Hello,

We sell children's furniture and want a trundle bed for rooms that also have to sleep a guest. It is a wooden twin bed with a second twin bed that pulls out from beneath it, and two storage drawers below that. We expect to sell 3,000 a year. It should look white from outside.

Closed, it must fit a space 2300 mm long, 1200 mm deep and 1000 mm high, the last set by a window sill. There is 1200 mm of free floor in front. The guest bed must come right out, so that people can clean behind it. Floors are hard and level, and rooms are dry.

Both beds take our twin mattress, 990 x 1905 mm; the guest one is 152 mm thick and stays on when the bed is closed. The mattress supplier allows gaps of 75 mm at most in the support beneath. Openings in the bed ends must stay under 89 mm wide, the entrapment limit we work to.

Each bed must carry a person of 136 kg, lying down or sitting anywhere on the edge. The edge should not sag more than 8 mm, and the guest bed must not tip. Each drawer should hold 10 kg of bedding in a space of at least 700 x 340 x 160 mm. With both drawers full, a pull of 50 N should bring the guest bed out.

It ships flat, weighs no more than 80 kg without mattresses, and goes together at home with hand tools.

Our maker is a general furniture works with sawing, planing, routing, turning, pressing, spraying and upholstery, and it buys metalwork, plastics and fittings from the usual trade suppliers.

Regards,
Product buying

## Design

**What the loads ask for**

A person of 136 kg weighs 1335 N. Lying down, half of that spreads along each side of a bed. Sitting is worse: all of it can land on the middle of one side, or beside one corner joint. On the guest bed the sitter is also outside the wheels, so tipping and the load on one wheel need checking. I add a sideways knock of 300 N at a wheel as my own load case.

**Three layers under a window sill**

The guest bed could hang on slides from the upper bed. Fully out, a sitter on its far edge would be about 1 m in front of the upper bed and turn it over with some 1300 N m. The upper bed and its mattress, about 40 kg, resist with 40 × 9.81 × 0.527 = 207 N m. So the guest bed stands on its own wheels and rolls out with no track.

It goes out sideways. Lengthways it would need almost 2 m of floor, and the room has 1.2 m. Sideways it needs 1074 mm: its own depth of 1054 mm and 20 mm to spare.

The drawers also roll on the floor. Runners would need a carcass and a partition under the guest bed. Rolling boxes need neither, and their load never reaches the bed.

The heights above the floor then stack up as follows:
- drawer fronts, 35 to 276 mm
- guest side rails, 292 to 417 mm
- top of the guest mattress, 522 mm
- guest end frames, up to 533 mm
- upper side rails, 555 to 680 mm
- caps, up to 902 mm

**Side rails with no leg in the middle**

Something rolls under each bed, so neither can have a middle leg. The upper rail spans 1988 mm between posts and the lower one 1920 mm. Both are pine, 125 x 22 mm.

With 1335 N at mid-span, the upper rail's stress is 1335 × 1988 / 4 / 57,300 mm³ = 11.6 MPa. At a stiffness of 9 GPa it sags 6.8 mm, and the lower one 6.1 mm. MDF of the same section, at about 3 GPa, would sag 20 mm, two and a half times the limit.

At 108 mm deep the rails would sag 10.5 and 9.5 mm and miss the limit. A 120 mm rail would bring the worst sag to 7.7 mm, with only 0.3 mm left for give in the joints. At 125 mm it is 10.5 × (108 / 125)³ = 6.8 mm, which leaves 1.2 mm. The extra depth is on top: it raises the edge under the sitter's legs, but doesn't eat into the running gaps.

**Joints that a parent can tighten**

Each rail end has two M6 x 80 bolts, 64 mm apart, which run into barrel nuts and pull the end grain against the post. Hook plates go together faster, but their play would let the bed rack.

Two 10 mm beech dowels take the shear. With all 1335 N at one joint they see 1335 / (2 × 78.5) = 8.5 MPa, and the post's bores see 1335 / (2 × 10 × 14) = 4.8 MPa in bearing. The nut bores are blind, so the rail's outside stays plain.

**The deck**

A pine ledge, 25 x 30 mm, is glued and screwed inside each rail. Fourteen slats of 65 x 19 mm lie on the ledges at 139 mm pitch, which leaves 74 mm gaps. Thirteen over the same length would leave 86 mm and break the 75 mm limit.

A person kneeling on two slats gives 667 × 954 / 4 / 3911 mm³ = 41 MPa. Clear pine bears roughly twice that, so the slats are cut from knot-free lengths. Two webbing straps, stapled underneath, set the pitch at home. One screw at each slat end keeps the rails from spreading.

**Light ends that also guide**

Solid 22 mm MDF ends would add more than 20 kg and break the 80 kg limit. I use pine frames with 6 mm MDF panels floating in grooves. Posts are 32 x 65 mm; the guest bed's corner stiles and most cross rails are 22 x 65 mm.

Seven uprights, 55 mm wide, fill the top of each upper end and leave 67 mm openings. Six would leave 85 mm, only 4 mm inside the limit. A pine strip, 34 x 65 mm, is glued and dowelled across the posts of each upper end, beside the mattress.

The guest bed is 1964 mm long and runs with 12 mm free at each end. The upper bed's bottom cross rail is 27 mm thick and flush with the posts inside. At 22 mm it would lie 5 mm behind them, and a skewed bed could catch on the back post. The guest bed's bolt heads are 2 mm thick in seats 2.5 mm deep, so nothing stands out into the gap.

**Wheels and tipping**

Four fixed castors keep the bed running straight. They sit under the joints of stile and rail, 462 mm from the centre line. A sitter on the rail's outer edge is 62 mm outside them and tips with 1335 × 0.062 = 83 N m. The bed alone, about 24 kg, holds with 24 × 9.81 × 0.462 = 109 N m.

At a corner, one castor takes 1335 × 986 / 924 plus a quarter of the bed and mattress, about 1500 N or 153 kg. I specify 160 kg standing and 80 kg rolling, which the supplier must confirm. That leaves 7 kg for someone who drops onto the edge, so a stronger castor must be chosen from a measured load; extra height would eat into the 22 mm above the bed's ends.

The 300 N knock, 38 mm below the plate, pulls each screw with 300 × 38 / 11 / 2 = 520 N. One screw of each pair enters end grain, so they are 35 mm long; a pull-out test must show that this is enough.

**Drawers that travel with the bed**

Each box is 800 x 387 mm inside and 181 mm deep, in plywood with an MDF front. A scoop in the front's top edge gives 36 mm for fingers under the rail. The 16 mm gap elsewhere clears the rail's 6.1 mm sag.

A flat pine stop rail, 65 x 18 mm, joins the guest bed's ends behind the drawers. It stops them when their fronts are flush with the bed's ends, and it takes them out with the bed. A 100 N shove at its middle bends it 4 mm.

**Making 3,000 a year**

Frame pieces are planed pine stock, crosscut, routed and drilled in jigs. Stopped grooves and mortises therefore end in the cutter's radius, and bores keep to stock drill sizes. Panels and drawer walls are sawn from sheet; the drawer fronts are routed for the scoop. Outside pieces are sprayed white, and the hidden ones stay bare. Castors, wheel cups, bolts, nuts, dowels, screws, cam fittings, webbing and staples are bought.

**Order of assembly**

The works glues up the four end frames, adds the strips to the upper two and fixes the ledges to the rails. At home, the upper ends and rails are bolted together and the slats unrolled and screwed down. The guest bed follows: its ends first get their castors and cam bolts, its stop rail goes in before the second end, and its two cams are locked before the deck covers them. Each drawer's sides and stiffener go onto its front, the bottom slides in, then the back and castors are screwed on. Each mattress is laid in once its deck is screwed down, and the drawers roll in last.

**Check against the brief**

- Closed size: met, 2074 x 1080 x 902 mm.
- Free floor and coming right out: met, 1074 mm of travel.
- Mattresses: met. The lower space is 1920 x 1004 mm, with 33 mm over the guest mattress. Between the posts alone the upper mattress would have 83 mm spare lengthways and could slide, a result of parking a full-length bed between them. Soft foam would let that slot open past the 89 mm limit, so the 34 mm strips on the upper ends take up most of it: 83 - 2 × 34 = 15 mm.
- Support gaps and end openings: the openings are met, at 67 mm. The gaps are 74 mm as drawn, but slat width, shrinkage and screw play can use up the last 1 mm. Each deck must get a fifteenth slat, which leaves 64 mm over the same length; the middle screw of each ledge must then move clear of the new middle slat's screw.
- 136 kg: missed at the guest bed's castors. The corner castor's 153 kg is too close to its 160 kg rating for someone who drops onto the edge; that load has to be measured before a stronger castor is chosen. The wood is to be tested: by calculation the rails see 11.6 MPa and the slats 41 MPa, at most about half of what clear pine bears.
- Sag of 8 mm: met by calculation lying down, at about 2 mm, but not yet shown sitting. The 6.1 and 6.8 mm at mid-span take every rail at 9 GPa and leave out the joints' give, which has to be measured; the lowest stiffness allowed for the rails' pine follows from it.
- Tipping: met, 83 against 109 N m.
- Drawers: size met, 800 x 387 x 181 mm; the 10 kg load is to be tested.
- Pull of 50 N: to be tested. Bed, mattress and full drawers weigh about 660 N; at a twentieth of that, the pull is 33 N.
- Mass: met, about 65 to 72 kg, depending on the pine's density.
- White outside: met for the woodwork; the dark bolt heads and the castors show. The eight heads on the upper ends need white caps, and the buyer has to say whether the castors may show.
- Flat delivery and hand tools: met. The bulkiest parts are the upper ends, 1080 x 902 x 77 mm, and a hex key and screwdrivers turn every fitting.

Weak spots remain. The guest bed has no brake or latch, and no stop when it is pushed home but the room's wall; the drawers have no side guides. The back posts need stop blocks, and rolling trials with uneven loads must settle whether the drawers need guides. The bed can roll away as someone sits down. Foot brakes at the back would be out of reach, 20 mm from the upper bed, so four rubber castor cups come in the box. Once the bed is out, each end is lifted, about 16 kg with the mattress, and its wheels are set down in two of them. The cups' grip needs a test, and a bed left out of them can still roll, so a brake that works from the front has to be found as well. The model below still lacks the cups, the stronger castors, the front brake, the stop blocks, the fifteenth slats and the white bolt caps, and all of them hold up its release. Pushing only the bed's rail leaves the drawers standing open; pushing their fronts takes everything home. The cam bolts have just 11 mm of thread in the wood, and their hold needs a test.

design.py (build123d, millimetres) builds the pieces and their assembly, and ends with product, the parts list, where each made piece names the folder of its shop programs. Its other words: bodies: what moves as one, the first standing still; joins: how the copies of a body hold; joints: a tree, each at 0 in the pose drawn; stops: copies that meet at the end of a range; order: each copy with the way it comes from, and how far; show: about six seconds of the product at work; prop: only held or worked on; carries: the load of its use; yearly: how many are made in a year; spec: the ratings, loads, sizes and flows of such a product.

FILE: design.py
"""Twin captain's bed with a pull-out bed and two rolling drawers, sold flat-packed."""
from collections import defaultdict
from math import pi

from build123d import *


# End frames: x is the thickness, y the width
BED_W = 1054
MEMBER_W = 65  # posts, stiles and cross rails
POST_T, POST_H = 32, 882
FRAME_T = 22
GUIDE_T = (POST_T + FRAME_T) / 2  # the bottom rail is flush with the posts inside, and guides the pull-out bed past them
SPAN = BED_W - 2 * MEMBER_W
EASE = 1.5  # radius on the edges that a hand meets
BOTTOM_Z, MIDDLE_Z, TOP_Z = 54.5, 619.5, POST_H - MEMBER_W / 2  # centre lines of the cross rails
CAP_W, CAP_L, CAP_T, CAP_R = 54, 1080, 20, 10
UPRIGHTS, UPRIGHT_W, UPRIGHT_T, UPRIGHT_R = 7, 55, 12, 3
UPRIGHT_PITCH = (SPAN + UPRIGHT_W) / (UPRIGHTS + 1)
PANEL_T = 6
TENON_FIT, UPRIGHT_FIT, SHEET_FIT = 0.2, 0.4, 0.5  # play of routed, planed and sheet stock in its seat
GROOVE_W, GROOVE_D, PANEL_LAP = PANEL_T + SHEET_FIT, 7, 6.5
TENON_L, TENON_W, TENON_T = 19, MEMBER_W - 2 * GROOVE_D, GROOVE_W - TENON_FIT
HOUSED = 12  # an upright's length in each rail
GLUE_ROOM = 1  # under a tenon, upright or dowel

# Pull-out bed
LOWER_H, CASTOR_H = 533, 38
LOW_Z, HIGH_Z = CASTOR_H + MEMBER_W / 2, LOWER_H - MEMBER_W / 2  # centre lines of its cross rails
PULLED = 595
CLEAR_OUT = BED_W - PULLED + 20  # further travel until it is clear of the upper bed

# Side rails and decks
MATTRESS_L, MATTRESS_W, MATTRESS_T, MATTRESS_R = 1905, 990, 152, 12  # twin size
WELL_L, WELL_W = MATTRESS_L + 15, MATTRESS_W + 14  # a twin mattress with its bedding
RUNNING_GAP = 12  # at each end of the pull-out bed
UPPER_L, LOWER_L = WELL_L + 2 * (FRAME_T + RUNNING_GAP), WELL_L
RAIL_H, RAIL_T, RAIL_UNDER = 125, 22, 54  # the last is the part under the joints' centre line
RAIL_Y = (WELL_W + RAIL_T) / 2
UPPER_RAIL_Z, LOWER_RAIL_Z = 609, 346  # centre lines of their joints
STRIP_T, STRIP_Z, STRIP_DOWEL_Y = (UPPER_L - WELL_L) / 2, 720, 479  # strips on the upper ends keep the mattress from sliding
BOLT_PITCH = 64
LEDGE_L, LEDGE_W, LEDGE_H, LEDGE_TOP = 1900, 25, 30, 5  # its top lies above the joints' centre line
SLATS, SLAT_PITCH, SLAT_W, SLAT_T = 14, 139, 65, 19
SLAT_L = WELL_W - 2
SLAT_SCREW_Y = RAIL_Y - (RAIL_T + LEDGE_W) / 2  # on the ledge's centre line
LEDGE_SCREWS = 7
STRAP_W, STRAP_T, STRAP_Y = 25, 1, 250

# Drawers: the origin is at the foot of the front's inner face
DRAWER_Z, HEADROOM = 35, 16  # under and over the fronts; a sitter bends the rail above by 6
FRONT_L, FRONT_T, FRONT_GAP = 948, 18, 6
FRONT_H = LOWER_RAIL_Z - RAIL_UNDER - HEADROOM - DRAWER_Z
SCOOP_R, SCOOP_D, SCOOP_BLEND = 100, 20, 30
BOX_W, BOX_D, BOX_H = 800, 387, 210  # between the walls
SIDE_T, BACK_T, BOTTOM_T = 18, 12, 4
SIDE_X = (BOX_W + SIDE_T) / 2
STIFFENER_W, STIFFENER_H = LEDGE_H, LEDGE_W  # ledge stock
FLOOR_GROOVE_W, FLOOR_GROOVE_D, FLOOR_LAP = BOTTOM_T + SHEET_FIT, 6, 5.5
FLOOR_Z = STIFFENER_H + BOTTOM_T / 2
FIXING_ZS = (60, 170)  # cams at the front, screws at the back
SIDE_DOWEL_Z = sum(FIXING_ZS) / 2
DRAWER_D = FRONT_T + BOX_D + BACK_T
STOP_W, STOP_T = MEMBER_W, SIDE_T  # the pull-out bed's rail behind the drawers
STOP_Y = DRAWER_D + (STOP_W - BED_W) / 2  # their backs meet it when their fronts are flush

# Hardware
DOWEL_D, DOWEL_L, DOWEL_PITCH = 8, 35, 30
DOWEL_SHORT = 11  # a dowel's length in the face of a board
RAIL_DOWEL_D, RAIL_DOWEL_L, RAIL_DOWEL_IN = 10, 40, 14  # two carry each end of a side rail; length in the post
BOLT_D, BOLT_L, BOLT_HEAD, BOLT_THREAD, BOLT_HOLE = 6, 80, 17, 30, 7  # M6
HEAD_SEAT, HEAD_SINK = BOLT_HEAD + 1, 2.5  # the pull-out bed's bolt heads are sunk to pass the posts
NUT_D, NUT_L, NUT_HOLE, BOLT_PAST = 10, 12, 10.2, 9  # the bolt's tip passes the nut's axis
SCREW_D, LONG_SCREW, BED_CASTOR_SCREW, SHORT_SCREW = 3.5, 40, 35, 20
PILOT, CLEAR, SINK = 2.5, 4, 7.4
CAM_D, CAM_H, CAM_AXIS, CAM_REACH = 15, 13, SIDE_T / 2, 34
CAM_LOCK = 90  # degrees clockwise until its track bears on the bolt's head
CAM_BOLT_IN, CAM_BOLT_OUT, CAM_BOLT_PILOT = 11, 32.4, 5
STAPLE_CROWN, STAPLE_LEG, STAPLE_T, STAPLE_W = 12.8, 10, 0.65, 0.95  # type 80
BED_WHEEL, DRAWER_WHEEL = (35, 17, 6, CASTOR_H), (25, 10, 5, DRAWER_Z)  # diameter, tread, axle, the castor's height
CASTOR_L, CASTOR_T, CASTOR_PITCH = 66, 2, 54  # plate and screw spacing
BED_CASTOR_Y, DRAWER_CASTOR_IN = SPAN / 2, 50

X, Y, Z = Vector(1, 0, 0), Vector(0, 1, 0), Vector(0, 0, 1)
BOTH = (-1, 1)
ON_FLOOR = (Align.CENTER, Align.CENTER, Align.MIN)
HANGING = (Align.CENTER, Align.CENTER, Align.MAX)


def row(count, pitch):
    return [(k - (count - 1) / 2) * pitch for k in range(count)]


UPRIGHT_YS = row(UPRIGHTS, UPRIGHT_PITCH)
DOWEL_ZS, BOLT_ZS = row(2, DOWEL_PITCH), row(2, BOLT_PITCH)
POST_Y = (BED_W - MEMBER_W) / 2
CAP_DOWEL_YS = row(4, 2 * POST_Y / 3)
SLAT_XS, LEDGE_SCREW_XS = row(SLATS, SLAT_PITCH), row(LEDGE_SCREWS, 2 * SLAT_PITCH)
LEDGE_Z = LEDGE_TOP - LEDGE_H / 2
CASTOR_HOLES = row(2, CASTOR_PITCH)
DRAWER_CASTOR_YS = (DRAWER_CASTOR_IN, BOX_D - DRAWER_CASTOR_IN)
UPPER_FIELD, LOWER_FIELD = MIDDLE_Z - BOTTOM_Z - MEMBER_W, HIGH_Z - LOW_Z - MEMBER_W
HALF_BORE = DOWEL_L / 2 + GLUE_ROOM
FACE_BORE, END_BORE = DOWEL_SHORT + GLUE_ROOM, DOWEL_L - DOWEL_SHORT + GLUE_ROOM
BED_CASTOR_PILOT, DRAWER_CASTOR_PILOT = BED_CASTOR_SCREW - CASTOR_T + 1, SHORT_SCREW - CASTOR_T + 1
STOP_CAM_Y, STOP_DOWEL_Y = row(2, DOWEL_PITCH)
UPPER_GRIP, LOWER_GRIP = POST_T, FRAME_T - HEAD_SINK  # wood under a rail bolt's head


def face(normal, *points):
    """Places on the face that looks along normal."""
    return Locations(*[Plane(point, z_dir=normal) for point in points])


def nut_x(length, grip):
    return length / 2 - (BOLT_L - grip - BOLT_PAST)


# ---------------------------------------------------------------- end frames
def corner(hand, thick, grip, foot, top, cross_zs, rail_z):
    """Post or corner stile. The cross rails meet it on the side hand * y, the side rail on +x."""
    inner, bolt_y = hand * MEMBER_W / 2, hand * (POST_Y - RAIL_Y)
    with BuildPart() as post:
        with BuildSketch(Plane.XY.offset(foot)):
            RectangleRounded(thick, MEMBER_W, EASE)
        extrude(amount=top - foot)
        with BuildSketch(Plane((0, inner, sum(cross_zs[:2]) / 2), x_dir=Z, z_dir=hand * Y)):  # panel groove
            SlotCenterToCenter(cross_zs[1] - cross_zs[0] - MEMBER_W + 2 * PANEL_LAP, GROOVE_W)
        extrude(amount=-GROOVE_D, mode=Mode.SUBTRACT)
        with face(hand * Y, *[(0, inner, z + dz) for z in cross_zs for dz in DOWEL_ZS]):
            Hole(DOWEL_D / 2, HALF_BORE)
        with face(X, *[(thick / 2, bolt_y, rail_z + dz) for dz in BOLT_ZS]):
            Hole(BOLT_HOLE / 2)
        if grip < thick:
            with face(-X, *[(-thick / 2, bolt_y, rail_z + dz) for dz in BOLT_ZS]):
                Hole(HEAD_SEAT / 2, thick - grip)
        with face(X, *[(thick / 2, bolt_y, rail_z + dz) for dz in DOWEL_ZS]):  # side rail's dowels
            Hole(RAIL_DOWEL_D / 2, RAIL_DOWEL_IN + GLUE_ROOM)
    return post.part


def post(hand):
    with BuildPart() as piece:
        add(corner(hand, POST_T, UPPER_GRIP, 0, POST_H, (BOTTOM_Z, MIDDLE_Z, TOP_Z), UPPER_RAIL_Z))
        with face(X, (POST_T / 2, hand * (POST_Y - STRIP_DOWEL_Y), STRIP_Z)):  # end strip's dowel
            Hole(DOWEL_D / 2, FACE_BORE)
        with face(Z, (0, 0, POST_H)):  # cap's dowel
            Hole(DOWEL_D / 2, END_BORE)
    return piece.part


def corner_stile(hand):
    with BuildPart() as piece:
        add(corner(hand, FRAME_T, LOWER_GRIP, CASTOR_H, LOWER_H, (LOW_Z, HIGH_Z), LOWER_RAIL_Z))
        with face(-Z, (0, hand * (POST_Y - BED_CASTOR_Y - CASTOR_PITCH / 2), CASTOR_H)):  # a long castor screw for the end grain
            Hole(PILOT / 2, BED_CASTOR_PILOT)
    return piece.part


def make_right_post():
    return post(1)


def make_left_post():
    return post(-1)


def make_right_stile():
    return corner_stile(1)


def make_left_stile():
    return corner_stile(-1)


def cross_rail(grooved=False, mortised=False, thick=FRAME_T):
    """The panels and centre stile enter its upper edge, the uprights its lower edge. Its inner face looks along +x."""
    with BuildPart() as rail:
        with BuildSketch(Plane.XZ):
            with Locations(((thick - FRAME_T) / 2, 0)):
                RectangleRounded(thick, MEMBER_W, EASE)
        extrude(amount=SPAN / 2, both=True)
        for s in BOTH:
            with face(s * Y, *[(0, s * SPAN / 2, z) for z in DOWEL_ZS]):
                Hole(DOWEL_D / 2, HALF_BORE)
        if grooved:
            with Locations((0, 0, MEMBER_W / 2)):
                Box(GROOVE_W, SPAN, GROOVE_D, align=HANGING, mode=Mode.SUBTRACT)
            with BuildSketch(Plane.XY.offset(MEMBER_W / 2)):  # centre stile's mortise
                SlotCenterToCenter(TENON_W, GROOVE_W, rotation=90)
            extrude(amount=-TENON_L - GLUE_ROOM, mode=Mode.SUBTRACT)
        if mortised:
            with BuildSketch(Plane.XY.offset(-MEMBER_W / 2)):
                with Locations(*[(0, y) for y in UPRIGHT_YS]):
                    RectangleRounded(UPRIGHT_T + UPRIGHT_FIT, UPRIGHT_W + UPRIGHT_FIT, UPRIGHT_R + UPRIGHT_FIT / 2)
            extrude(amount=HOUSED + GLUE_ROOM, mode=Mode.SUBTRACT)
    return rail.part


def make_panel_rail():
    return cross_rail(grooved=True)


def make_bottom_rail():
    return cross_rail(grooved=True, thick=GUIDE_T)


def make_middle_rail():
    return cross_rail(grooved=True, mortised=True)


def make_top_rail():
    with BuildPart() as rail:
        add(cross_rail(mortised=True))
        with face(Z, *[(0, y, MEMBER_W / 2) for y in CAP_DOWEL_YS[1:-1]]):
            Hole(DOWEL_D / 2, END_BORE)
    return rail.part


def make_castor_rail():
    with BuildPart() as rail:
        add(cross_rail(grooved=True))
        with face(-Z, *[(0, s * (BED_CASTOR_Y - CASTOR_PITCH / 2), -MEMBER_W / 2) for s in BOTH]):
            Hole(PILOT / 2, BED_CASTOR_PILOT)
        for s in BOTH:  # for the stop rail, both ways so that the frame fits either end
            with face(X, (FRAME_T / 2, s * (STOP_Y + STOP_CAM_Y), 0)):
                Hole(CAM_BOLT_PILOT / 2, CAM_BOLT_IN + 1)
            with face(X, (FRAME_T / 2, s * (STOP_Y + STOP_DOWEL_Y), 0)):
                Hole(DOWEL_D / 2, FACE_BORE)
    return rail.part


def centre_stile(field):
    with BuildPart() as stile:
        with BuildSketch():
            RectangleRounded(FRAME_T, MEMBER_W, EASE)
        extrude(amount=field / 2, both=True)
        Box(TENON_T, TENON_W, field + 2 * TENON_L)  # tenons
        with Locations(*[(0, s * (MEMBER_W - GROOVE_D) / 2) for s in BOTH]):
            Box(GROOVE_W, GROOVE_D, field, mode=Mode.SUBTRACT)
    return stile.part


def make_upper_centre_stile():
    return centre_stile(UPPER_FIELD)


def make_lower_centre_stile():
    return centre_stile(LOWER_FIELD)


def panel(field):
    with BuildPart() as piece:
        Box(PANEL_T, (SPAN - MEMBER_W) / 2 + 2 * PANEL_LAP, field + 2 * PANEL_LAP)
    return piece.part


def make_upper_panel():
    return panel(UPPER_FIELD)


def make_lower_panel():
    return panel(LOWER_FIELD)


def make_upright():
    with BuildPart() as upright:
        with BuildSketch():
            RectangleRounded(UPRIGHT_T, UPRIGHT_W, UPRIGHT_R)
        extrude(amount=(TOP_Z - MIDDLE_Z - MEMBER_W) / 2 + HOUSED, both=True)
    return upright.part


def make_cap():
    with BuildPart() as cap:
        Box(CAP_W, CAP_L, CAP_T, align=ON_FLOOR)
        fillet(cap.edges().group_by(Axis.Z)[-1], CAP_R)
        with face(-Z, *[(0, y, 0) for y in CAP_DOWEL_YS]):
            Hole(DOWEL_D / 2, FACE_BORE)
    return cap.part


def make_end_strip():
    """Its back, along -x, lies on the posts."""
    with BuildPart() as strip:
        with BuildSketch(Plane.XZ):
            RectangleRounded(STRIP_T, MEMBER_W, EASE)
        extrude(amount=MATTRESS_W / 2, both=True)
        with face(-X, *[(-STRIP_T / 2, s * STRIP_DOWEL_Y, 0) for s in BOTH]):
            Hole(DOWEL_D / 2, END_BORE)
    return strip.part


# ---------------------------------------------------------------- side rails and decks
def side_rail(length, grip):
    """Its inner face looks along +y."""
    nut = nut_x(length, grip)
    with BuildPart() as rail:
        with BuildSketch(Plane.YZ):
            with Locations((0, RAIL_H / 2 - RAIL_UNDER)):
                RectangleRounded(RAIL_T, RAIL_H, EASE)
        extrude(amount=length / 2, both=True)
        for s in BOTH:
            with face(s * X, *[(s * length / 2, 0, z) for z in BOLT_ZS]):
                Hole(BOLT_HOLE / 2, BOLT_L - grip + 5)
            with face(s * X, *[(s * length / 2, 0, z) for z in DOWEL_ZS]):
                Hole(RAIL_DOWEL_D / 2, RAIL_DOWEL_L - RAIL_DOWEL_IN + GLUE_ROOM)
            with face(Y, *[(s * nut, RAIL_T / 2, z) for z in BOLT_ZS]):  # barrel nuts
                Hole(NUT_HOLE / 2, (RAIL_T + NUT_L) / 2)
        with face(Y, *[(x, RAIL_T / 2, LEDGE_Z) for x in LEDGE_SCREW_XS]):
            Hole(PILOT / 2, LONG_SCREW - LEDGE_W + 1)
    return rail.part


def make_upper_side_rail():
    return side_rail(UPPER_L, UPPER_GRIP)


def make_lower_side_rail():
    return side_rail(LOWER_L, LOWER_GRIP)


def make_stop_rail():
    """Lies flat between the castor rails: it stops the drawers, takes them out with the bed, and ties the frames' feet."""
    with BuildPart() as rail:
        with BuildSketch(Plane.YZ):
            RectangleRounded(STOP_W, STOP_T, EASE)
        extrude(amount=LOWER_L / 2, both=True)
        for s in BOTH:
            with face(Z, (s * (LOWER_L / 2 - CAM_REACH), STOP_CAM_Y, STOP_T / 2)):
                Hole(CAM_D / 2, CAM_H + 0.5)
            with face(s * X, (s * LOWER_L / 2, STOP_CAM_Y, 0)):
                Hole(DOWEL_D / 2, CAM_REACH)
            with face(s * X, (s * LOWER_L / 2, STOP_DOWEL_Y, 0)):
                Hole(DOWEL_D / 2, END_BORE)
    return rail.part


def make_ledge():
    with BuildPart() as ledge:
        Box(LEDGE_L, LEDGE_W, LEDGE_H)
        with face(Y, *[(x, LEDGE_W / 2, 0) for x in LEDGE_SCREW_XS]):
            CounterSinkHole(CLEAR / 2, SINK / 2, counter_sink_angle=90)
        with face(Z, *[(x, 0, LEDGE_H / 2) for x in SLAT_XS]):  # through, so it fits either way up
            Hole(PILOT / 2)
    return ledge.part


def make_deck_slat():
    with BuildPart() as slat:
        with BuildSketch(Plane.XZ):
            RectangleRounded(SLAT_W, SLAT_T, EASE)
        extrude(amount=SLAT_L / 2, both=True)
        with face(Z, *[(0, s * SLAT_SCREW_Y, SLAT_T / 2) for s in BOTH]):
            CounterSinkHole(CLEAR / 2, SINK / 2, counter_sink_angle=90)
    return slat.part


# ---------------------------------------------------------------- drawers
def make_drawer_front():
    with BuildPart() as front:
        with BuildSketch(Plane.XZ) as outline:
            Rectangle(FRONT_L, FRONT_H, align=(Align.CENTER, Align.MIN))
            with Locations((0, FRONT_H - SCOOP_D + SCOOP_R)):
                Circle(SCOOP_R, mode=Mode.SUBTRACT)
            fillet(outline.vertices().group_by(Axis.Y)[-1].filter_by_position(Axis.X, -SCOOP_R, SCOOP_R), SCOOP_BLEND)
        extrude(amount=FRONT_T)
        fillet(front.edges().filter_by(Plane.XZ), EASE)
        with BuildSketch(Plane.XZ):  # the bottom's groove
            with Locations((0, FLOOR_Z)):
                SlotCenterToCenter(BOX_W + 2 * FLOOR_LAP, FLOOR_GROOVE_W)
        extrude(amount=FLOOR_GROOVE_D, mode=Mode.SUBTRACT)
        with face(Y, *[(s * SIDE_X, 0, z) for s in BOTH for z in FIXING_ZS]):
            Hole(CAM_BOLT_PILOT / 2, CAM_BOLT_IN + 1)
        with face(Y, *[(s * SIDE_X, 0, SIDE_DOWEL_Z) for s in BOTH], (0, 0, STIFFENER_H / 2)):
            Hole(DOWEL_D / 2, FACE_BORE)
    return front.part


def drawer_side(hand):
    """Its inner face looks along hand * x."""
    inner = hand * SIDE_T / 2
    with BuildPart() as side:
        Box(SIDE_T, BOX_D, BOX_H, align=(Align.CENTER, Align.MIN, Align.MIN))
        fillet(side.edges().filter_by(Axis.Y), EASE)
        with Locations((inner, BOX_D / 2, FLOOR_Z)):
            Box(2 * FLOOR_GROOVE_D, BOX_D, FLOOR_GROOVE_W, mode=Mode.SUBTRACT)
        with face(hand * X, *[(inner, CAM_REACH, z) for z in FIXING_ZS]):
            Hole(CAM_D / 2, CAM_H + 0.5)
        with face(-Y, *[(0, 0, z) for z in FIXING_ZS]):
            Hole(DOWEL_D / 2, CAM_REACH)
        with face(-Y, (0, 0, SIDE_DOWEL_Z)):
            Hole(DOWEL_D / 2, END_BORE)
        with face(Y, *[(0, BOX_D, z) for z in FIXING_ZS]):
            Hole(PILOT / 2, LONG_SCREW - BACK_T + 1)
        with face(-Z, *[(0, y + dy, 0) for y in DRAWER_CASTOR_YS for dy in CASTOR_HOLES]):
            Hole(PILOT / 2, DRAWER_CASTOR_PILOT)
    return side.part


def make_left_drawer_side():
    return drawer_side(1)


def make_right_drawer_side():
    return drawer_side(-1)


BACK_SCREWS = [(s * SIDE_X, BACK_T, z) for s in BOTH for z in FIXING_ZS] + [(0, BACK_T, STIFFENER_H / 2)]


def make_drawer_back():
    with BuildPart() as back:
        Box(BOX_W + 2 * SIDE_T, BACK_T, BOX_H, align=(Align.CENTER, Align.MIN, Align.MIN))
        fillet(back.edges().filter_by(Axis.X), EASE)
        with Locations((0, 0, FLOOR_Z)):
            Box(BOX_W + 2 * SIDE_T, 2 * FLOOR_GROOVE_D, FLOOR_GROOVE_W, mode=Mode.SUBTRACT)
        with face(Y, *BACK_SCREWS):
            CounterSinkHole(CLEAR / 2, SINK / 2, counter_sink_angle=90)
    return back.part


def make_drawer_bottom():
    with BuildPart() as bottom:
        Box(BOX_W + 2 * FLOOR_LAP, BOX_D + 2 * FLOOR_LAP, BOTTOM_T)
    return bottom.part


def make_stiffener():
    with BuildPart() as stiffener:
        Box(STIFFENER_W, BOX_D, STIFFENER_H)
        with face(-Y, (0, -BOX_D / 2, 0)):
            Hole(DOWEL_D / 2, END_BORE)
        with face(Y, (0, BOX_D / 2, 0)):
            Hole(PILOT / 2, LONG_SCREW - BACK_T + 1)
    return stiffener.part


# ---------------------------------------------------------------- bought parts
def fluted_dowel(d, length):
    with BuildPart() as dowel:
        Cylinder(d / 2, length)
        chamfer(dowel.edges().filter_by(GeomType.CIRCLE), 1)
        with PolarLocations(d / 2, 8, 22.5):  # glue flutes
            Box(0.8, 0.8, length, mode=Mode.SUBTRACT)
    return dowel.part


def make_dowel():
    return fluted_dowel(DOWEL_D, DOWEL_L)


def make_rail_dowel():
    return fluted_dowel(RAIL_DOWEL_D, RAIL_DOWEL_L)

def make_rail_bolt():
    with BuildPart() as bolt:
        Cylinder(BOLT_HEAD / 2, 2, align=ON_FLOOR)
        chamfer(bolt.edges().sort_by(Axis.Z)[-1], 1)
        Cylinder(BOLT_D / 2, BOLT_L, align=HANGING)
        with BuildSketch(Plane.XY.offset(2)):  # socket for a 4 mm hexagon key
            RegularPolygon(2, 6, major_radius=False)
        extrude(amount=-2.6, mode=Mode.SUBTRACT)
    return bolt.part


def make_barrel_nut():
    with BuildPart() as nut:
        Cylinder(NUT_D / 2, NUT_L, align=HANGING)
        with face(X, (0, 0, -NUT_L / 2)):
            Hole(BOLT_D / 2)
        Box(NUT_D, 1.5, 3, mode=Mode.SUBTRACT)  # the slot lies along the thread
    return nut.part


def wood_screw(length):
    r = SCREW_D / 2
    with BuildPart() as screw:
        with BuildSketch(Plane.XZ):
            Polygon((0, 0), (0, -length), (0.15, -length), (r, 1.2 * SCREW_D - length), (r, -r), (SCREW_D, 0), align=None)
        revolve(axis=Axis.Z)
    return screw.part


def make_screw():
    return wood_screw(LONG_SCREW)


def make_bed_castor_screw():
    return wood_screw(BED_CASTOR_SCREW)


def make_castor_screw():
    return wood_screw(SHORT_SCREW)


def make_cam():
    """Its mouth looks along +x; the off-centre track draws the bolt's head in."""
    with BuildPart() as cam:
        Cylinder(CAM_D / 2, CAM_H, align=HANGING)
        with Locations((1.1, 0, -3)):
            Cylinder(5, CAM_H, align=HANGING, mode=Mode.SUBTRACT)
        with BuildSketch(Plane.XZ):  # slot for the bolt's neck
            with Locations((CAM_D * 0.45, -CAM_AXIS)):
                Rectangle(CAM_D / 2, 4.6)
        revolve(axis=Axis.Z, revolution_arc=200, mode=Mode.SUBTRACT)
        with Locations((CAM_D / 2, 0, 3.7 - CAM_AXIS)):  # mouth
            Box(CAM_D, 7.4, CAM_H, align=HANGING, mode=Mode.SUBTRACT)
        for angle in (0, 90):  # cross slot
            Box(7.5, 1.3, 4.4, rotation=(0, 0, angle), mode=Mode.SUBTRACT)
    return cam.part

def make_cam_bolt():
    with BuildPart() as bolt:
        with BuildSketch(Plane.XZ):  # thread, collar, shank, neck, head
            Polygon((0, -CAM_BOLT_IN), (3.1, -CAM_BOLT_IN), (3.1, 0), (3.75, 0), (3.75, 1.5), (3, 1.5), (3, 24.9), (2, 25.9),
                    (2, 29.9), (3.4, 30.4), (3.4, 31.6), (2.6, CAM_BOLT_OUT), (0, CAM_BOLT_OUT), align=None)
        revolve(axis=Axis.Z)
        with Locations((0, 0, CAM_BOLT_OUT)):  # cross recess
            for angle in (0, 90):
                Box(4, 1, 3.6, rotation=(0, 0, angle), mode=Mode.SUBTRACT)
    return bolt.part


def make_staple():
    with BuildPart() as staple:
        with Locations((0, 0, STAPLE_T)):
            Box(STAPLE_CROWN, STAPLE_W, STAPLE_LEG, align=HANGING)
        Box(STAPLE_CROWN - 2 * STAPLE_T, STAPLE_W, STAPLE_LEG, align=HANGING, mode=Mode.SUBTRACT)
    return staple.part


def make_strap():
    with BuildPart() as strap:
        Box((SLATS - 1) * SLAT_PITCH + SLAT_W, STRAP_W, STRAP_T, align=HANGING)
        with GridLocations(SLAT_PITCH, 0, SLATS, 1), GridLocations(STAPLE_CROWN - STAPLE_T, 0, 2, 1):  # pierced by the staples' legs
            Box(STAPLE_T, STAPLE_W, STRAP_T, align=HANGING, mode=Mode.SUBTRACT)
    return strap.part


def castor_fork(d, tread, axle, height):
    """Fixed castor that rolls along y; the origin is on top of its plate."""
    axle_z, leg_x = d / 2 - height, tread / 2 + 0.5
    with BuildPart() as fork:
        with BuildSketch():
            RectangleRounded(2 * (leg_x + CASTOR_T), CASTOR_L, 3)
        extrude(amount=-CASTOR_T)
        with face(-Z, *[(0, y, -CASTOR_T) for y in CASTOR_HOLES]):
            CounterSinkHole(CLEAR / 2, SCREW_D, counter_sink_angle=90)
        with BuildSketch(Plane.YZ.offset(leg_x), Plane.YZ.offset(-leg_x - CASTOR_T)):
            Trapezoid(1.3 * d, -axle_z, 58, rotation=180, align=(Align.CENTER, Align.MIN))
            with Locations((0, axle_z)):
                Circle(axle * 1.3)
        extrude(amount=CASTOR_T)
        with face(X, (0, 0, axle_z)):  # riveted flush
            Cylinder(axle / 2, 2 * (leg_x + CASTOR_T))
    return fork.part


def castor_wheel(d, tread, axle, height):
    with BuildPart() as wheel:
        with face(X, (0, 0, d / 2 - height)):
            Cylinder(d / 2, tread)
            fillet(wheel.edges().filter_by(GeomType.CIRCLE), 2.5)
            Hole(axle / 2 + 0.1)
    return wheel.part


def make_bed_castor_fork():
    return castor_fork(*BED_WHEEL)


def make_bed_castor_wheel():
    return castor_wheel(*BED_WHEEL)


def make_drawer_castor_fork():
    return castor_fork(*DRAWER_WHEEL)


def make_drawer_castor_wheel():
    return castor_wheel(*DRAWER_WHEEL)


def make_mattress():
    with BuildPart() as mattress:
        Box(MATTRESS_L, MATTRESS_W, MATTRESS_T, align=ON_FLOOR)
        fillet(mattress.edges(), MATTRESS_R)
    return mattress.part


# ---------------------------------------------------------------- places, joins and order
PLACES, COPIES, JOINS, AXLES = defaultdict(list), [], [], {}


def place(piece, at, *spots):
    """Sets copies of a piece at spots of the sub-assembly at, and gives their names."""
    first = len(PLACES[piece])
    PLACES[piece] += [at * spot for spot in spots]
    names = [f"{piece}-{k + 1}" for k in range(first, len(PLACES[piece]))]
    COPIES.extend(names)
    return names


def toward(way, *points):
    """Spots whose z axis points along way."""
    return [Plane(point, z_dir=way).location for point in points]


def join(kind, firsts, seconds):
    JOINS.extend([a, b, kind] for a in firsts for b in seconds)


def put(copies, way, travel=50):
    return {"put": copies, "from": list(way), "travel": travel}


def group(name, steps, way, travel):
    return [{"group": name, "steps": steps}, put(["@" + name], way, travel)]


def turned(s):
    return Rot(0, 0, 90 - 90 * s)


def panelled(at, level, low, high, foot_rail, head_rail):
    """Two cross rails with a centre stile and two panels between them."""
    middle = (low + high) / 2
    rails = place(foot_rail, at, Pos(0, 0, low)) + place(head_rail, at, Pos(0, 0, high) * Rot(0, 180, 0))
    stile = place(f"{level} centre stile", at, Pos(0, 0, middle))
    panels = place(f"{level} panel", at, *[Pos(0, y * (SPAN + MEMBER_W) / 4, middle) for y in BOTH])
    join("glue", stile, rails)
    return rails, [{"put": rails[:1]}, put(stile, Z), put(panels, Z, high - low), put(rails[1:], Z)]


def closed(at, s, kind, rails, zs):
    """Dowels in the cross rails' ends, and the post or stile that goes onto them at each side."""
    corners, steps = [], []
    for y, hand in zip(BOTH, ("Right", "Left")):
        piece, dowels = place(f"{hand} {kind}", at, Pos(0, y * POST_Y)), []
        for rail, z in zip(rails, zs):
            dowels += place("Dowel", at, *toward(Y, *[(0, y * SPAN / 2, z + dz) for dz in DOWEL_ZS]))
            join("glue", dowels[-2:], [rail] + piece)
        corners += piece
        steps += [put(dowels, s * y * Y), put(piece, s * y * Y)]
    return corners, steps


def castors(at, kind, d, screw, *points):
    forks = place(f"{kind} castor fork", at, *map(Pos, points))
    wheels = place(f"{kind} castor wheel", at, *map(Pos, points))
    screws = place(screw, at, *toward(-Z, *[(x, y + dy, z - CASTOR_T) for x, y, z in points for dy in CASTOR_HOLES]))
    AXLES.update({wheel: Vector(*tuple((at * Pos(point)).position)[:2], d / 2) for wheel, point in zip(wheels, points)})
    return [put([fork, wheel], -Z) for fork, wheel in zip(forks, wheels)] + [put(screws, -Z)]


def cam(at, point, mouth, up):
    """It drops over its bolt's head and is turned to lock."""
    seat = at * Plane(point, x_dir=mouth, z_dir=up).location
    return put(place("Cam", seat, Rot(0, 0, -CAM_LOCK)), up) | {"turn": {"at": list(seat.position), "axis": list(up), "angle": CAM_LOCK}}


def upper_end(at, s):
    rails, steps = panelled(at, "Upper", BOTTOM_Z, MIDDLE_Z, "Bottom rail", "Middle rail")
    uprights = place("Upright", at, *[Pos(0, y, (MIDDLE_Z + TOP_Z) / 2) for y in UPRIGHT_YS])
    rails += place("Top rail", at, Pos(0, 0, TOP_Z))
    join("glue", uprights, rails[1:])
    posts, closing = closed(at, s, "post", rails, (BOTTOM_Z, MIDDLE_Z, TOP_Z))
    dowels = place("Dowel", at, *[Pos(0, y, POST_H + DOWEL_SHORT - DOWEL_L / 2) for y in CAP_DOWEL_YS])
    cap = place("Cap", at, Pos(0, 0, POST_H))
    for dowel, under in zip(dowels, (posts[0], rails[2], rails[2], posts[1])):
        join("glue", [dowel], cap + [under])
    join("glue", cap, rails[2:])
    strip = place("End strip", at, Pos((POST_T + STRIP_T) / 2, 0, STRIP_Z))
    strip_dowels = place("Dowel", at, *toward(X, *[((POST_T + DOWEL_L) / 2 - DOWEL_SHORT, y * STRIP_DOWEL_Y, STRIP_Z) for y in BOTH]))
    join("glue", strip, posts)
    for dowel, behind in zip(strip_dowels, posts):
        join("glue", [dowel], strip + [behind])
    steps += [put(uprights, Z), put(rails[2:], Z)] + closing + [put(dowels, Z), put(cap, Z)]
    return steps + [put(strip_dowels, s * X), put(strip, s * X)]


def lower_end(at, s):
    rails, steps = panelled(at, "Lower", LOW_Z, HIGH_Z, "Castor rail", "Panel rail")
    steps += closed(at, s, "stile", rails, (LOW_Z, HIGH_Z))[1]
    steps += [put(place("Cam bolt", at, *toward(X, (FRAME_T / 2, s * (STOP_Y + STOP_CAM_Y), LOW_Z))), s * X)]
    return steps + castors(at, "Bed", BED_WHEEL[0], "Bed castor screw", *[(0, y * BED_CASTOR_Y, CASTOR_H) for y in BOTH])


def stop_rail(at):
    """The steps that fit it, and those that lock it once both end frames are on."""
    rail = place("Stop rail", at, Pos())
    dowels = place("Dowel", at, *toward(X, *[(s * (LOWER_L / 2 + DOWEL_SHORT - DOWEL_L / 2), STOP_DOWEL_Y, 0) for s in BOTH]))
    cams = [cam(at, (s * (LOWER_L / 2 - CAM_REACH), STOP_CAM_Y, STOP_T / 2), s * X, Z) for s in BOTH]
    return group("stop rail", [{"put": rail}, put(dowels[:1], -X), put(dowels[1:], X)], X, 50), cams


def railed(at, s, level, length, grip):
    """A side rail with its ledge, barrel nuts and dowels."""
    rail = place(f"{level} side rail", at, Pos())
    ledge = place("Ledge", at, Pos(0, (RAIL_T + LEDGE_W) / 2, LEDGE_Z))
    screws = place("Screw", at, *toward(Y, *[(x, RAIL_T / 2 + LEDGE_W, LEDGE_Z) for x in LEDGE_SCREW_XS]))
    nuts = place("Barrel nut", at, *[Pos(x * nut_x(length, grip), NUT_L / 2, z) * Rot(-90, 0, 0) for x in BOTH for z in BOLT_ZS])
    dowels = place("Rail dowel", at, *toward(X, *[(x * (length / 2 + RAIL_DOWEL_IN - RAIL_DOWEL_L / 2), 0, z) for x in BOTH for z in DOWEL_ZS]))
    join("glue", rail, ledge)  # the dowels go in dry, and the bolts shut them in
    return [{"put": rail}, put(ledge, s * Y), put(screws, s * Y), put(nuts, s * Y), put(dowels[:2], -s * X), put(dowels[2:], s * X)]


def bed(at, level, end, length, post_t, grip, rail_z):
    """Two end frames bolted to two side rails, with the slat deck and the mattress."""
    ends = [end(at * turned(s) * Pos(-(length + post_t) / 2, 0), s) for s in (1, -1)]
    bolts = [place("Rail bolt", at, *toward(x * X, *[(x * (length / 2 + grip), y * RAIL_Y, rail_z + z) for y in BOTH for z in BOLT_ZS])) for x in BOTH]
    steps = group(f"{level} left end", ends[0], -X, 50)
    for s, side in ((1, "front"), (-1, "back")):
        steps += group(f"{level} {side} rail", railed(at * turned(s) * Pos(0, -RAIL_Y, rail_z), s, level, length, grip), X, 50)
    fit, lock = stop_rail(at * Pos(0, STOP_Y, LOW_Z)) if level == "Lower" else ([], [])
    steps += [put(bolts[0], -X, BOLT_L + 5), *fit, *group(f"{level} right end", ends[1], X, 50), put(bolts[1], X, BOLT_L + 5), *lock]
    deck = at * Pos(0, 0, rail_z + LEDGE_TOP)
    straps = place("Strap", deck, *[Pos(0, y * STRAP_Y) for y in BOTH])
    slats = place("Deck slat", deck, *[Pos(x, 0, SLAT_T / 2) for x in SLAT_XS])
    staples = place("Staple", deck, *toward(-Z, *[(x, y * STRAP_Y, -STRAP_T) for x in SLAT_XS for y in BOTH]))
    screws = place("Screw", deck, *[Pos(x, y * SLAT_SCREW_Y, SLAT_T) for x in SLAT_XS for y in BOTH])
    mattress = place("Mattress", deck, Pos(0, 0, SLAT_T))
    join("rests", mattress, slats)
    steps += group(f"{level} slat roll", [{"put": slats}, put(straps, -Z), put(staples, -Z)], Z, 300)
    return steps + [put(screws, Z), put(mattress, Z, 300)]


def drawer(at):
    front = place("Drawer front", at, Pos())
    sides = place("Left drawer side", at, Pos(-SIDE_X, 0)) + place("Right drawer side", at, Pos(SIDE_X, 0))
    stiffener = place("Stiffener", at, Pos(0, BOX_D / 2, STIFFENER_H / 2))
    bolts = place("Cam bolt", at, *toward(Y, *[(s * SIDE_X, 0, z) for s in BOTH for z in FIXING_ZS]))
    dowel_y = DOWEL_L / 2 - DOWEL_SHORT
    dowels = place("Dowel", at, *toward(Y, *[(s * SIDE_X, dowel_y, SIDE_DOWEL_Z) for s in BOTH], (0, dowel_y, STIFFENER_H / 2)))
    steps = [{"put": front}, put(bolts + dowels, Y), put(sides + stiffener, Y)]  # dry dowels locate, the cams clamp
    steps += [cam(at, (s * BOX_W / 2, CAM_REACH, z), -Y, -s * X) for s in BOTH for z in FIXING_ZS]
    steps += [put(place("Drawer bottom", at, Pos(0, BOX_D / 2, FLOOR_Z)), Y, BOX_D + 20),
              put(place("Drawer back", at, Pos(0, BOX_D)), Y),
              put(place("Screw", at * Pos(0, BOX_D), *toward(Y, *BACK_SCREWS)), Y)]
    return steps + castors(at, "Drawer", DRAWER_WHEEL[0], "Castor screw", *[(s * SIDE_X, y, 0) for s in BOTH for y in DRAWER_CASTOR_YS])


ORDER = bed(Pos(), "Upper", upper_end, UPPER_L, POST_T, UPPER_GRIP, UPPER_RAIL_Z)
BODIES, JOINTS, TURNS = {"upper bed": COPIES[:]}, [], {}


def rolling(name, on, travel, build, wheel_d):
    """A unit that is built aside and rolls on the floor, with no track: a slide, and a hinge for each wheel."""
    COPIES.clear()
    ORDER.extend(group(name, build(), -Y, travel[1]))
    BODIES[name] = [copy for copy in COPIES if copy not in AXLES]
    wheels = [copy for copy in COPIES if copy in AXLES]
    JOINTS.append({"name": name, "type": "slide", "on": on, "moves": name, "at": list(AXLES[wheels[0]]), "axis": [0, -1, 0],
                   "range": travel, "comes_out": True})
    for wheel in wheels:
        BODIES[wheel.lower()] = [wheel]
        JOINTS.append({"name": wheel.lower(), "type": "hinge", "on": name, "moves": wheel.lower(), "at": list(AXLES[wheel]), "axis": [1, 0, 0]})
    TURNS[name] = {wheel.lower(): 360 / (pi * wheel_d) for wheel in wheels}


def rolled(lower, left, right):
    """Joint values with the pull-out bed rolled out by so many mm, and each drawer by so many more."""
    on_floor = zip(TURNS.values(), (lower, lower + left, lower + right))
    return dict(zip(TURNS, (lower, left, right))) | {wheel: round(mm * rate) for rates, mm in on_floor for wheel, rate in rates.items()}


# The pull-out bed's range starts where the fronts line up; the room's wall ends a further push
rolling("pull-out bed", "upper bed", [-PULLED, CLEAR_OUT],
        lambda: bed(Pos(0, -PULLED), "Lower", lower_end, LOWER_L, FRAME_T, LOWER_GRIP, LOWER_RAIL_Z), BED_WHEEL[0])
# The stop rail pushes the drawers out with the bed; a push on their fronts takes the bed home with them
for s, side in zip(BOTH, ("left", "right")):
    rolling(f"{side} drawer", "pull-out bed", [0, DRAWER_D + 20],
            lambda: drawer(Pos(s * (FRONT_L + FRONT_GAP) / 2, FRONT_T - PULLED - BED_W / 2, DRAWER_Z)), DRAWER_WHEEL[0])


def copies(piece, shape):
    return [spot * shape for spot in PLACES[piece]]


if __name__ == "__main__":
    assembly = Compound(children=[
        *copies("Right post", make_right_post()),  # Right post
        *copies("Left post", make_left_post()),  # Left post
        *copies("Cap", make_cap()),  # Cap
        *copies("Top rail", make_top_rail()),  # Top rail
        *copies("Middle rail", make_middle_rail()),  # Middle rail
        *copies("Bottom rail", make_bottom_rail()),  # Bottom rail
        *copies("Panel rail", make_panel_rail()),  # Panel rail
        *copies("Castor rail", make_castor_rail()),  # Castor rail
        *copies("Upright", make_upright()),  # Upright
        *copies("End strip", make_end_strip()),  # End strip
        *copies("Upper centre stile", make_upper_centre_stile()),  # Upper centre stile
        *copies("Lower centre stile", make_lower_centre_stile()),  # Lower centre stile
        *copies("Upper panel", make_upper_panel()),  # Upper panel
        *copies("Lower panel", make_lower_panel()),  # Lower panel
        *copies("Right stile", make_right_stile()),  # Right stile
        *copies("Left stile", make_left_stile()),  # Left stile
        *copies("Upper side rail", make_upper_side_rail()),  # Upper side rail
        *copies("Lower side rail", make_lower_side_rail()),  # Lower side rail
        *copies("Stop rail", make_stop_rail()),  # Stop rail
        *copies("Ledge", make_ledge()),  # Ledge
        *copies("Deck slat", make_deck_slat()),  # Deck slat
        *copies("Drawer front", make_drawer_front()),  # Drawer front
        *copies("Left drawer side", make_left_drawer_side()),  # Left drawer side
        *copies("Right drawer side", make_right_drawer_side()),  # Right drawer side
        *copies("Drawer back", make_drawer_back()),  # Drawer back
        *copies("Drawer bottom", make_drawer_bottom()),  # Drawer bottom
        *copies("Stiffener", make_stiffener()),  # Stiffener
        *copies("Dowel", make_dowel()),  # Dowel
        *copies("Rail dowel", make_rail_dowel()),  # Rail dowel
        *copies("Rail bolt", make_rail_bolt()),  # Rail bolt
        *copies("Barrel nut", make_barrel_nut()),  # Barrel nut
        *copies("Screw", make_screw()),  # Screw
        *copies("Bed castor screw", make_bed_castor_screw()),  # Bed castor screw
        *copies("Castor screw", make_castor_screw()),  # Castor screw
        *copies("Cam", make_cam()),  # Cam
        *copies("Cam bolt", make_cam_bolt()),  # Cam bolt
        *copies("Strap", make_strap()),  # Strap
        *copies("Staple", make_staple()),  # Staple
        *copies("Bed castor fork", make_bed_castor_fork()),  # Bed castor fork
        *copies("Bed castor wheel", make_bed_castor_wheel()),  # Bed castor wheel
        *copies("Drawer castor fork", make_drawer_castor_fork()),  # Drawer castor fork
        *copies("Drawer castor wheel", make_drawer_castor_wheel()),  # Drawer castor wheel
        *copies("Mattress", make_mattress()),  # Mattress
    ])


def made(material, finish, *names):
    return {name: {"folder": name.lower().replace(" ", "_"), "material": material, "finish": finish} for name in names}


BED_CASTOR = "fixed castor, nylon 35 x 17, plate 66 x 22, 80 kg rolling, 160 kg standing"
DRAWER_CASTOR = "fixed castor, PP 25 x 10, plate 66 x 15, 20 kg"
SLEEPER = 1335  # N: 136 kg on each bed
DRAWER_LOAD = 100  # N of bedding or toys
MATTRESS_G = 8000

product = {
    "name": "Twin captain's bed with pull-out bed and two drawers",
    "yearly": 3000,
    "pieces": {
        **made("pine", "white paint", "Right post", "Left post", "Cap", "Top rail", "Middle rail", "Bottom rail", "Panel rail", "Castor rail",
               "Upright", "End strip", "Upper centre stile", "Lower centre stile", "Right stile", "Left stile", "Upper side rail", "Lower side rail"),
        **made("MDF", "white paint", "Upper panel", "Lower panel", "Drawer front"),
        **made("pine", "pine", "Stop rail", "Ledge", "Deck slat", "Stiffener"),
        **made("plywood", "plywood", "Left drawer side", "Right drawer side", "Drawer back", "Drawer bottom"),
        "Dowel": {"bought": "wood dowel 8 x 35, beech, fluted", "material": "beech", "finish": "beech", "grams": 1.2},
        "Rail dowel": {"bought": "wood dowel 10 x 40, beech, fluted", "material": "beech", "finish": "beech", "grams": 2.1},
        "Rail bolt": {"bought": "furniture connector bolt M6 x 80, head 17, 4 mm hex socket, black zinc steel", "material": "zinc steel",
                      "finish": "blackened steel", "grams": 17,
                      "threads": [{"male": True, "d": BOLT_D, "pitch": 1, "from": [0, 0, -BOLT_L], "to": [0, 0, BOLT_THREAD - BOLT_L]}]},
        "Barrel nut": {"bought": "cross dowel barrel nut M6, 10 x 12, slotted, steel", "material": "mild steel S235", "finish": "zinc steel", "grams": 5.6,
                       "threads": [{"male": False, "d": BOLT_D, "pitch": 1, "from": [-NUT_D / 2, 0, -NUT_L / 2], "to": [NUT_D / 2, 0, -NUT_L / 2]}]},
        "Screw": {"bought": f"WOOD {SCREW_D}x{LONG_SCREW}"},
        "Bed castor screw": {"bought": f"WOOD {SCREW_D}x{BED_CASTOR_SCREW}"},
        "Castor screw": {"bought": f"WOOD {SCREW_D}x{SHORT_SCREW}"},
        "Cam": {"bought": "cabinet cam fitting 15 x 13, board 18, for bolt 24 or 34, zinc", "material": "zinc", "finish": "zinc", "grams": 7.9},
        "Cam bolt": {"bought": "cam connector bolt 34, wood thread, 5 mm hole, for 15 mm cam", "material": "zinc steel", "finish": "zinc steel", "grams": 8.7,
                     "threads": [{"male": True, "d": 6.2, "pitch": -2.2, "from": [0, 0, 0], "to": [0, 0, -CAM_BOLT_IN]}]},
        "Strap": {"bought": "polypropylene webbing 25 x 1, cut to length", "material": "fabric", "finish": "white fabric", "grams": 25},
        "Staple": {"bought": "staple 80/10, crown 12.8 x leg 10, upholstery", "material": "zinc steel", "finish": "zinc steel", "grams": 0.15},
        "Bed castor fork": {"bought": BED_CASTOR, "material": "zinc steel", "finish": "zinc steel", "grams": 47},
        "Bed castor wheel": {"bought": BED_CASTOR, "material": "PA6", "finish": "black plastic", "grams": 18},
        "Drawer castor fork": {"bought": DRAWER_CASTOR, "material": "zinc steel", "finish": "zinc steel", "grams": 32},
        "Drawer castor wheel": {"bought": DRAWER_CASTOR, "material": "PP", "finish": "grey plastic", "grams": 4},
        "Mattress": {"bought": "twin foam mattress 990 x 1905 x 152, in a cloth cover", "material": "foam", "finish": "#f1eded fabric", "grams": MATTRESS_G, "prop": True},
    },
    "bodies": BODIES,
    "joins": JOINS,  # panels and drawer bottoms float in their grooves
    "joints": JOINTS,
    "stops": [{"joint": f"{side} drawer", "at": 0, "between": [f"Drawer back-{k}", "Stop rail-1"]} for k, side in ((1, "left"), (2, "right"))],
    "order": ORDER,

    "show": [{"move": rolled(0, 380, 0), "seconds": 1}, {"move": rolled(0, 0, 380), "seconds": 1}, {"move": rolled(0, 0, 0), "seconds": 0.8},
             {"move": rolled(-PULLED, 0, 0), "seconds": 1.4}, {"move": rolled(CLEAR_OUT, 0, 0), "seconds": 1.8},
             {"move": rolled(0, 0, 0), "seconds": 1}],
    "carries": [{"on": ["Mattress-1"], "newtons": SLEEPER}, {"on": ["Mattress-2"], "newtons": SLEEPER},
                {"on": ["Lower side rail-1"], "newtons": SLEEPER},  # sitting on the edge
                {"on": ["Drawer bottom-1"], "newtons": DRAWER_LOAD}, {"on": ["Drawer bottom-2"], "newtons": DRAWER_LOAD}],
    "spec": {"size": [UPPER_L + POST_T + CAP_W, PULLED + (CAP_L + BED_W) / 2, POST_H + CAP_T], "grams": 64600 + 2 * MATTRESS_G},
}
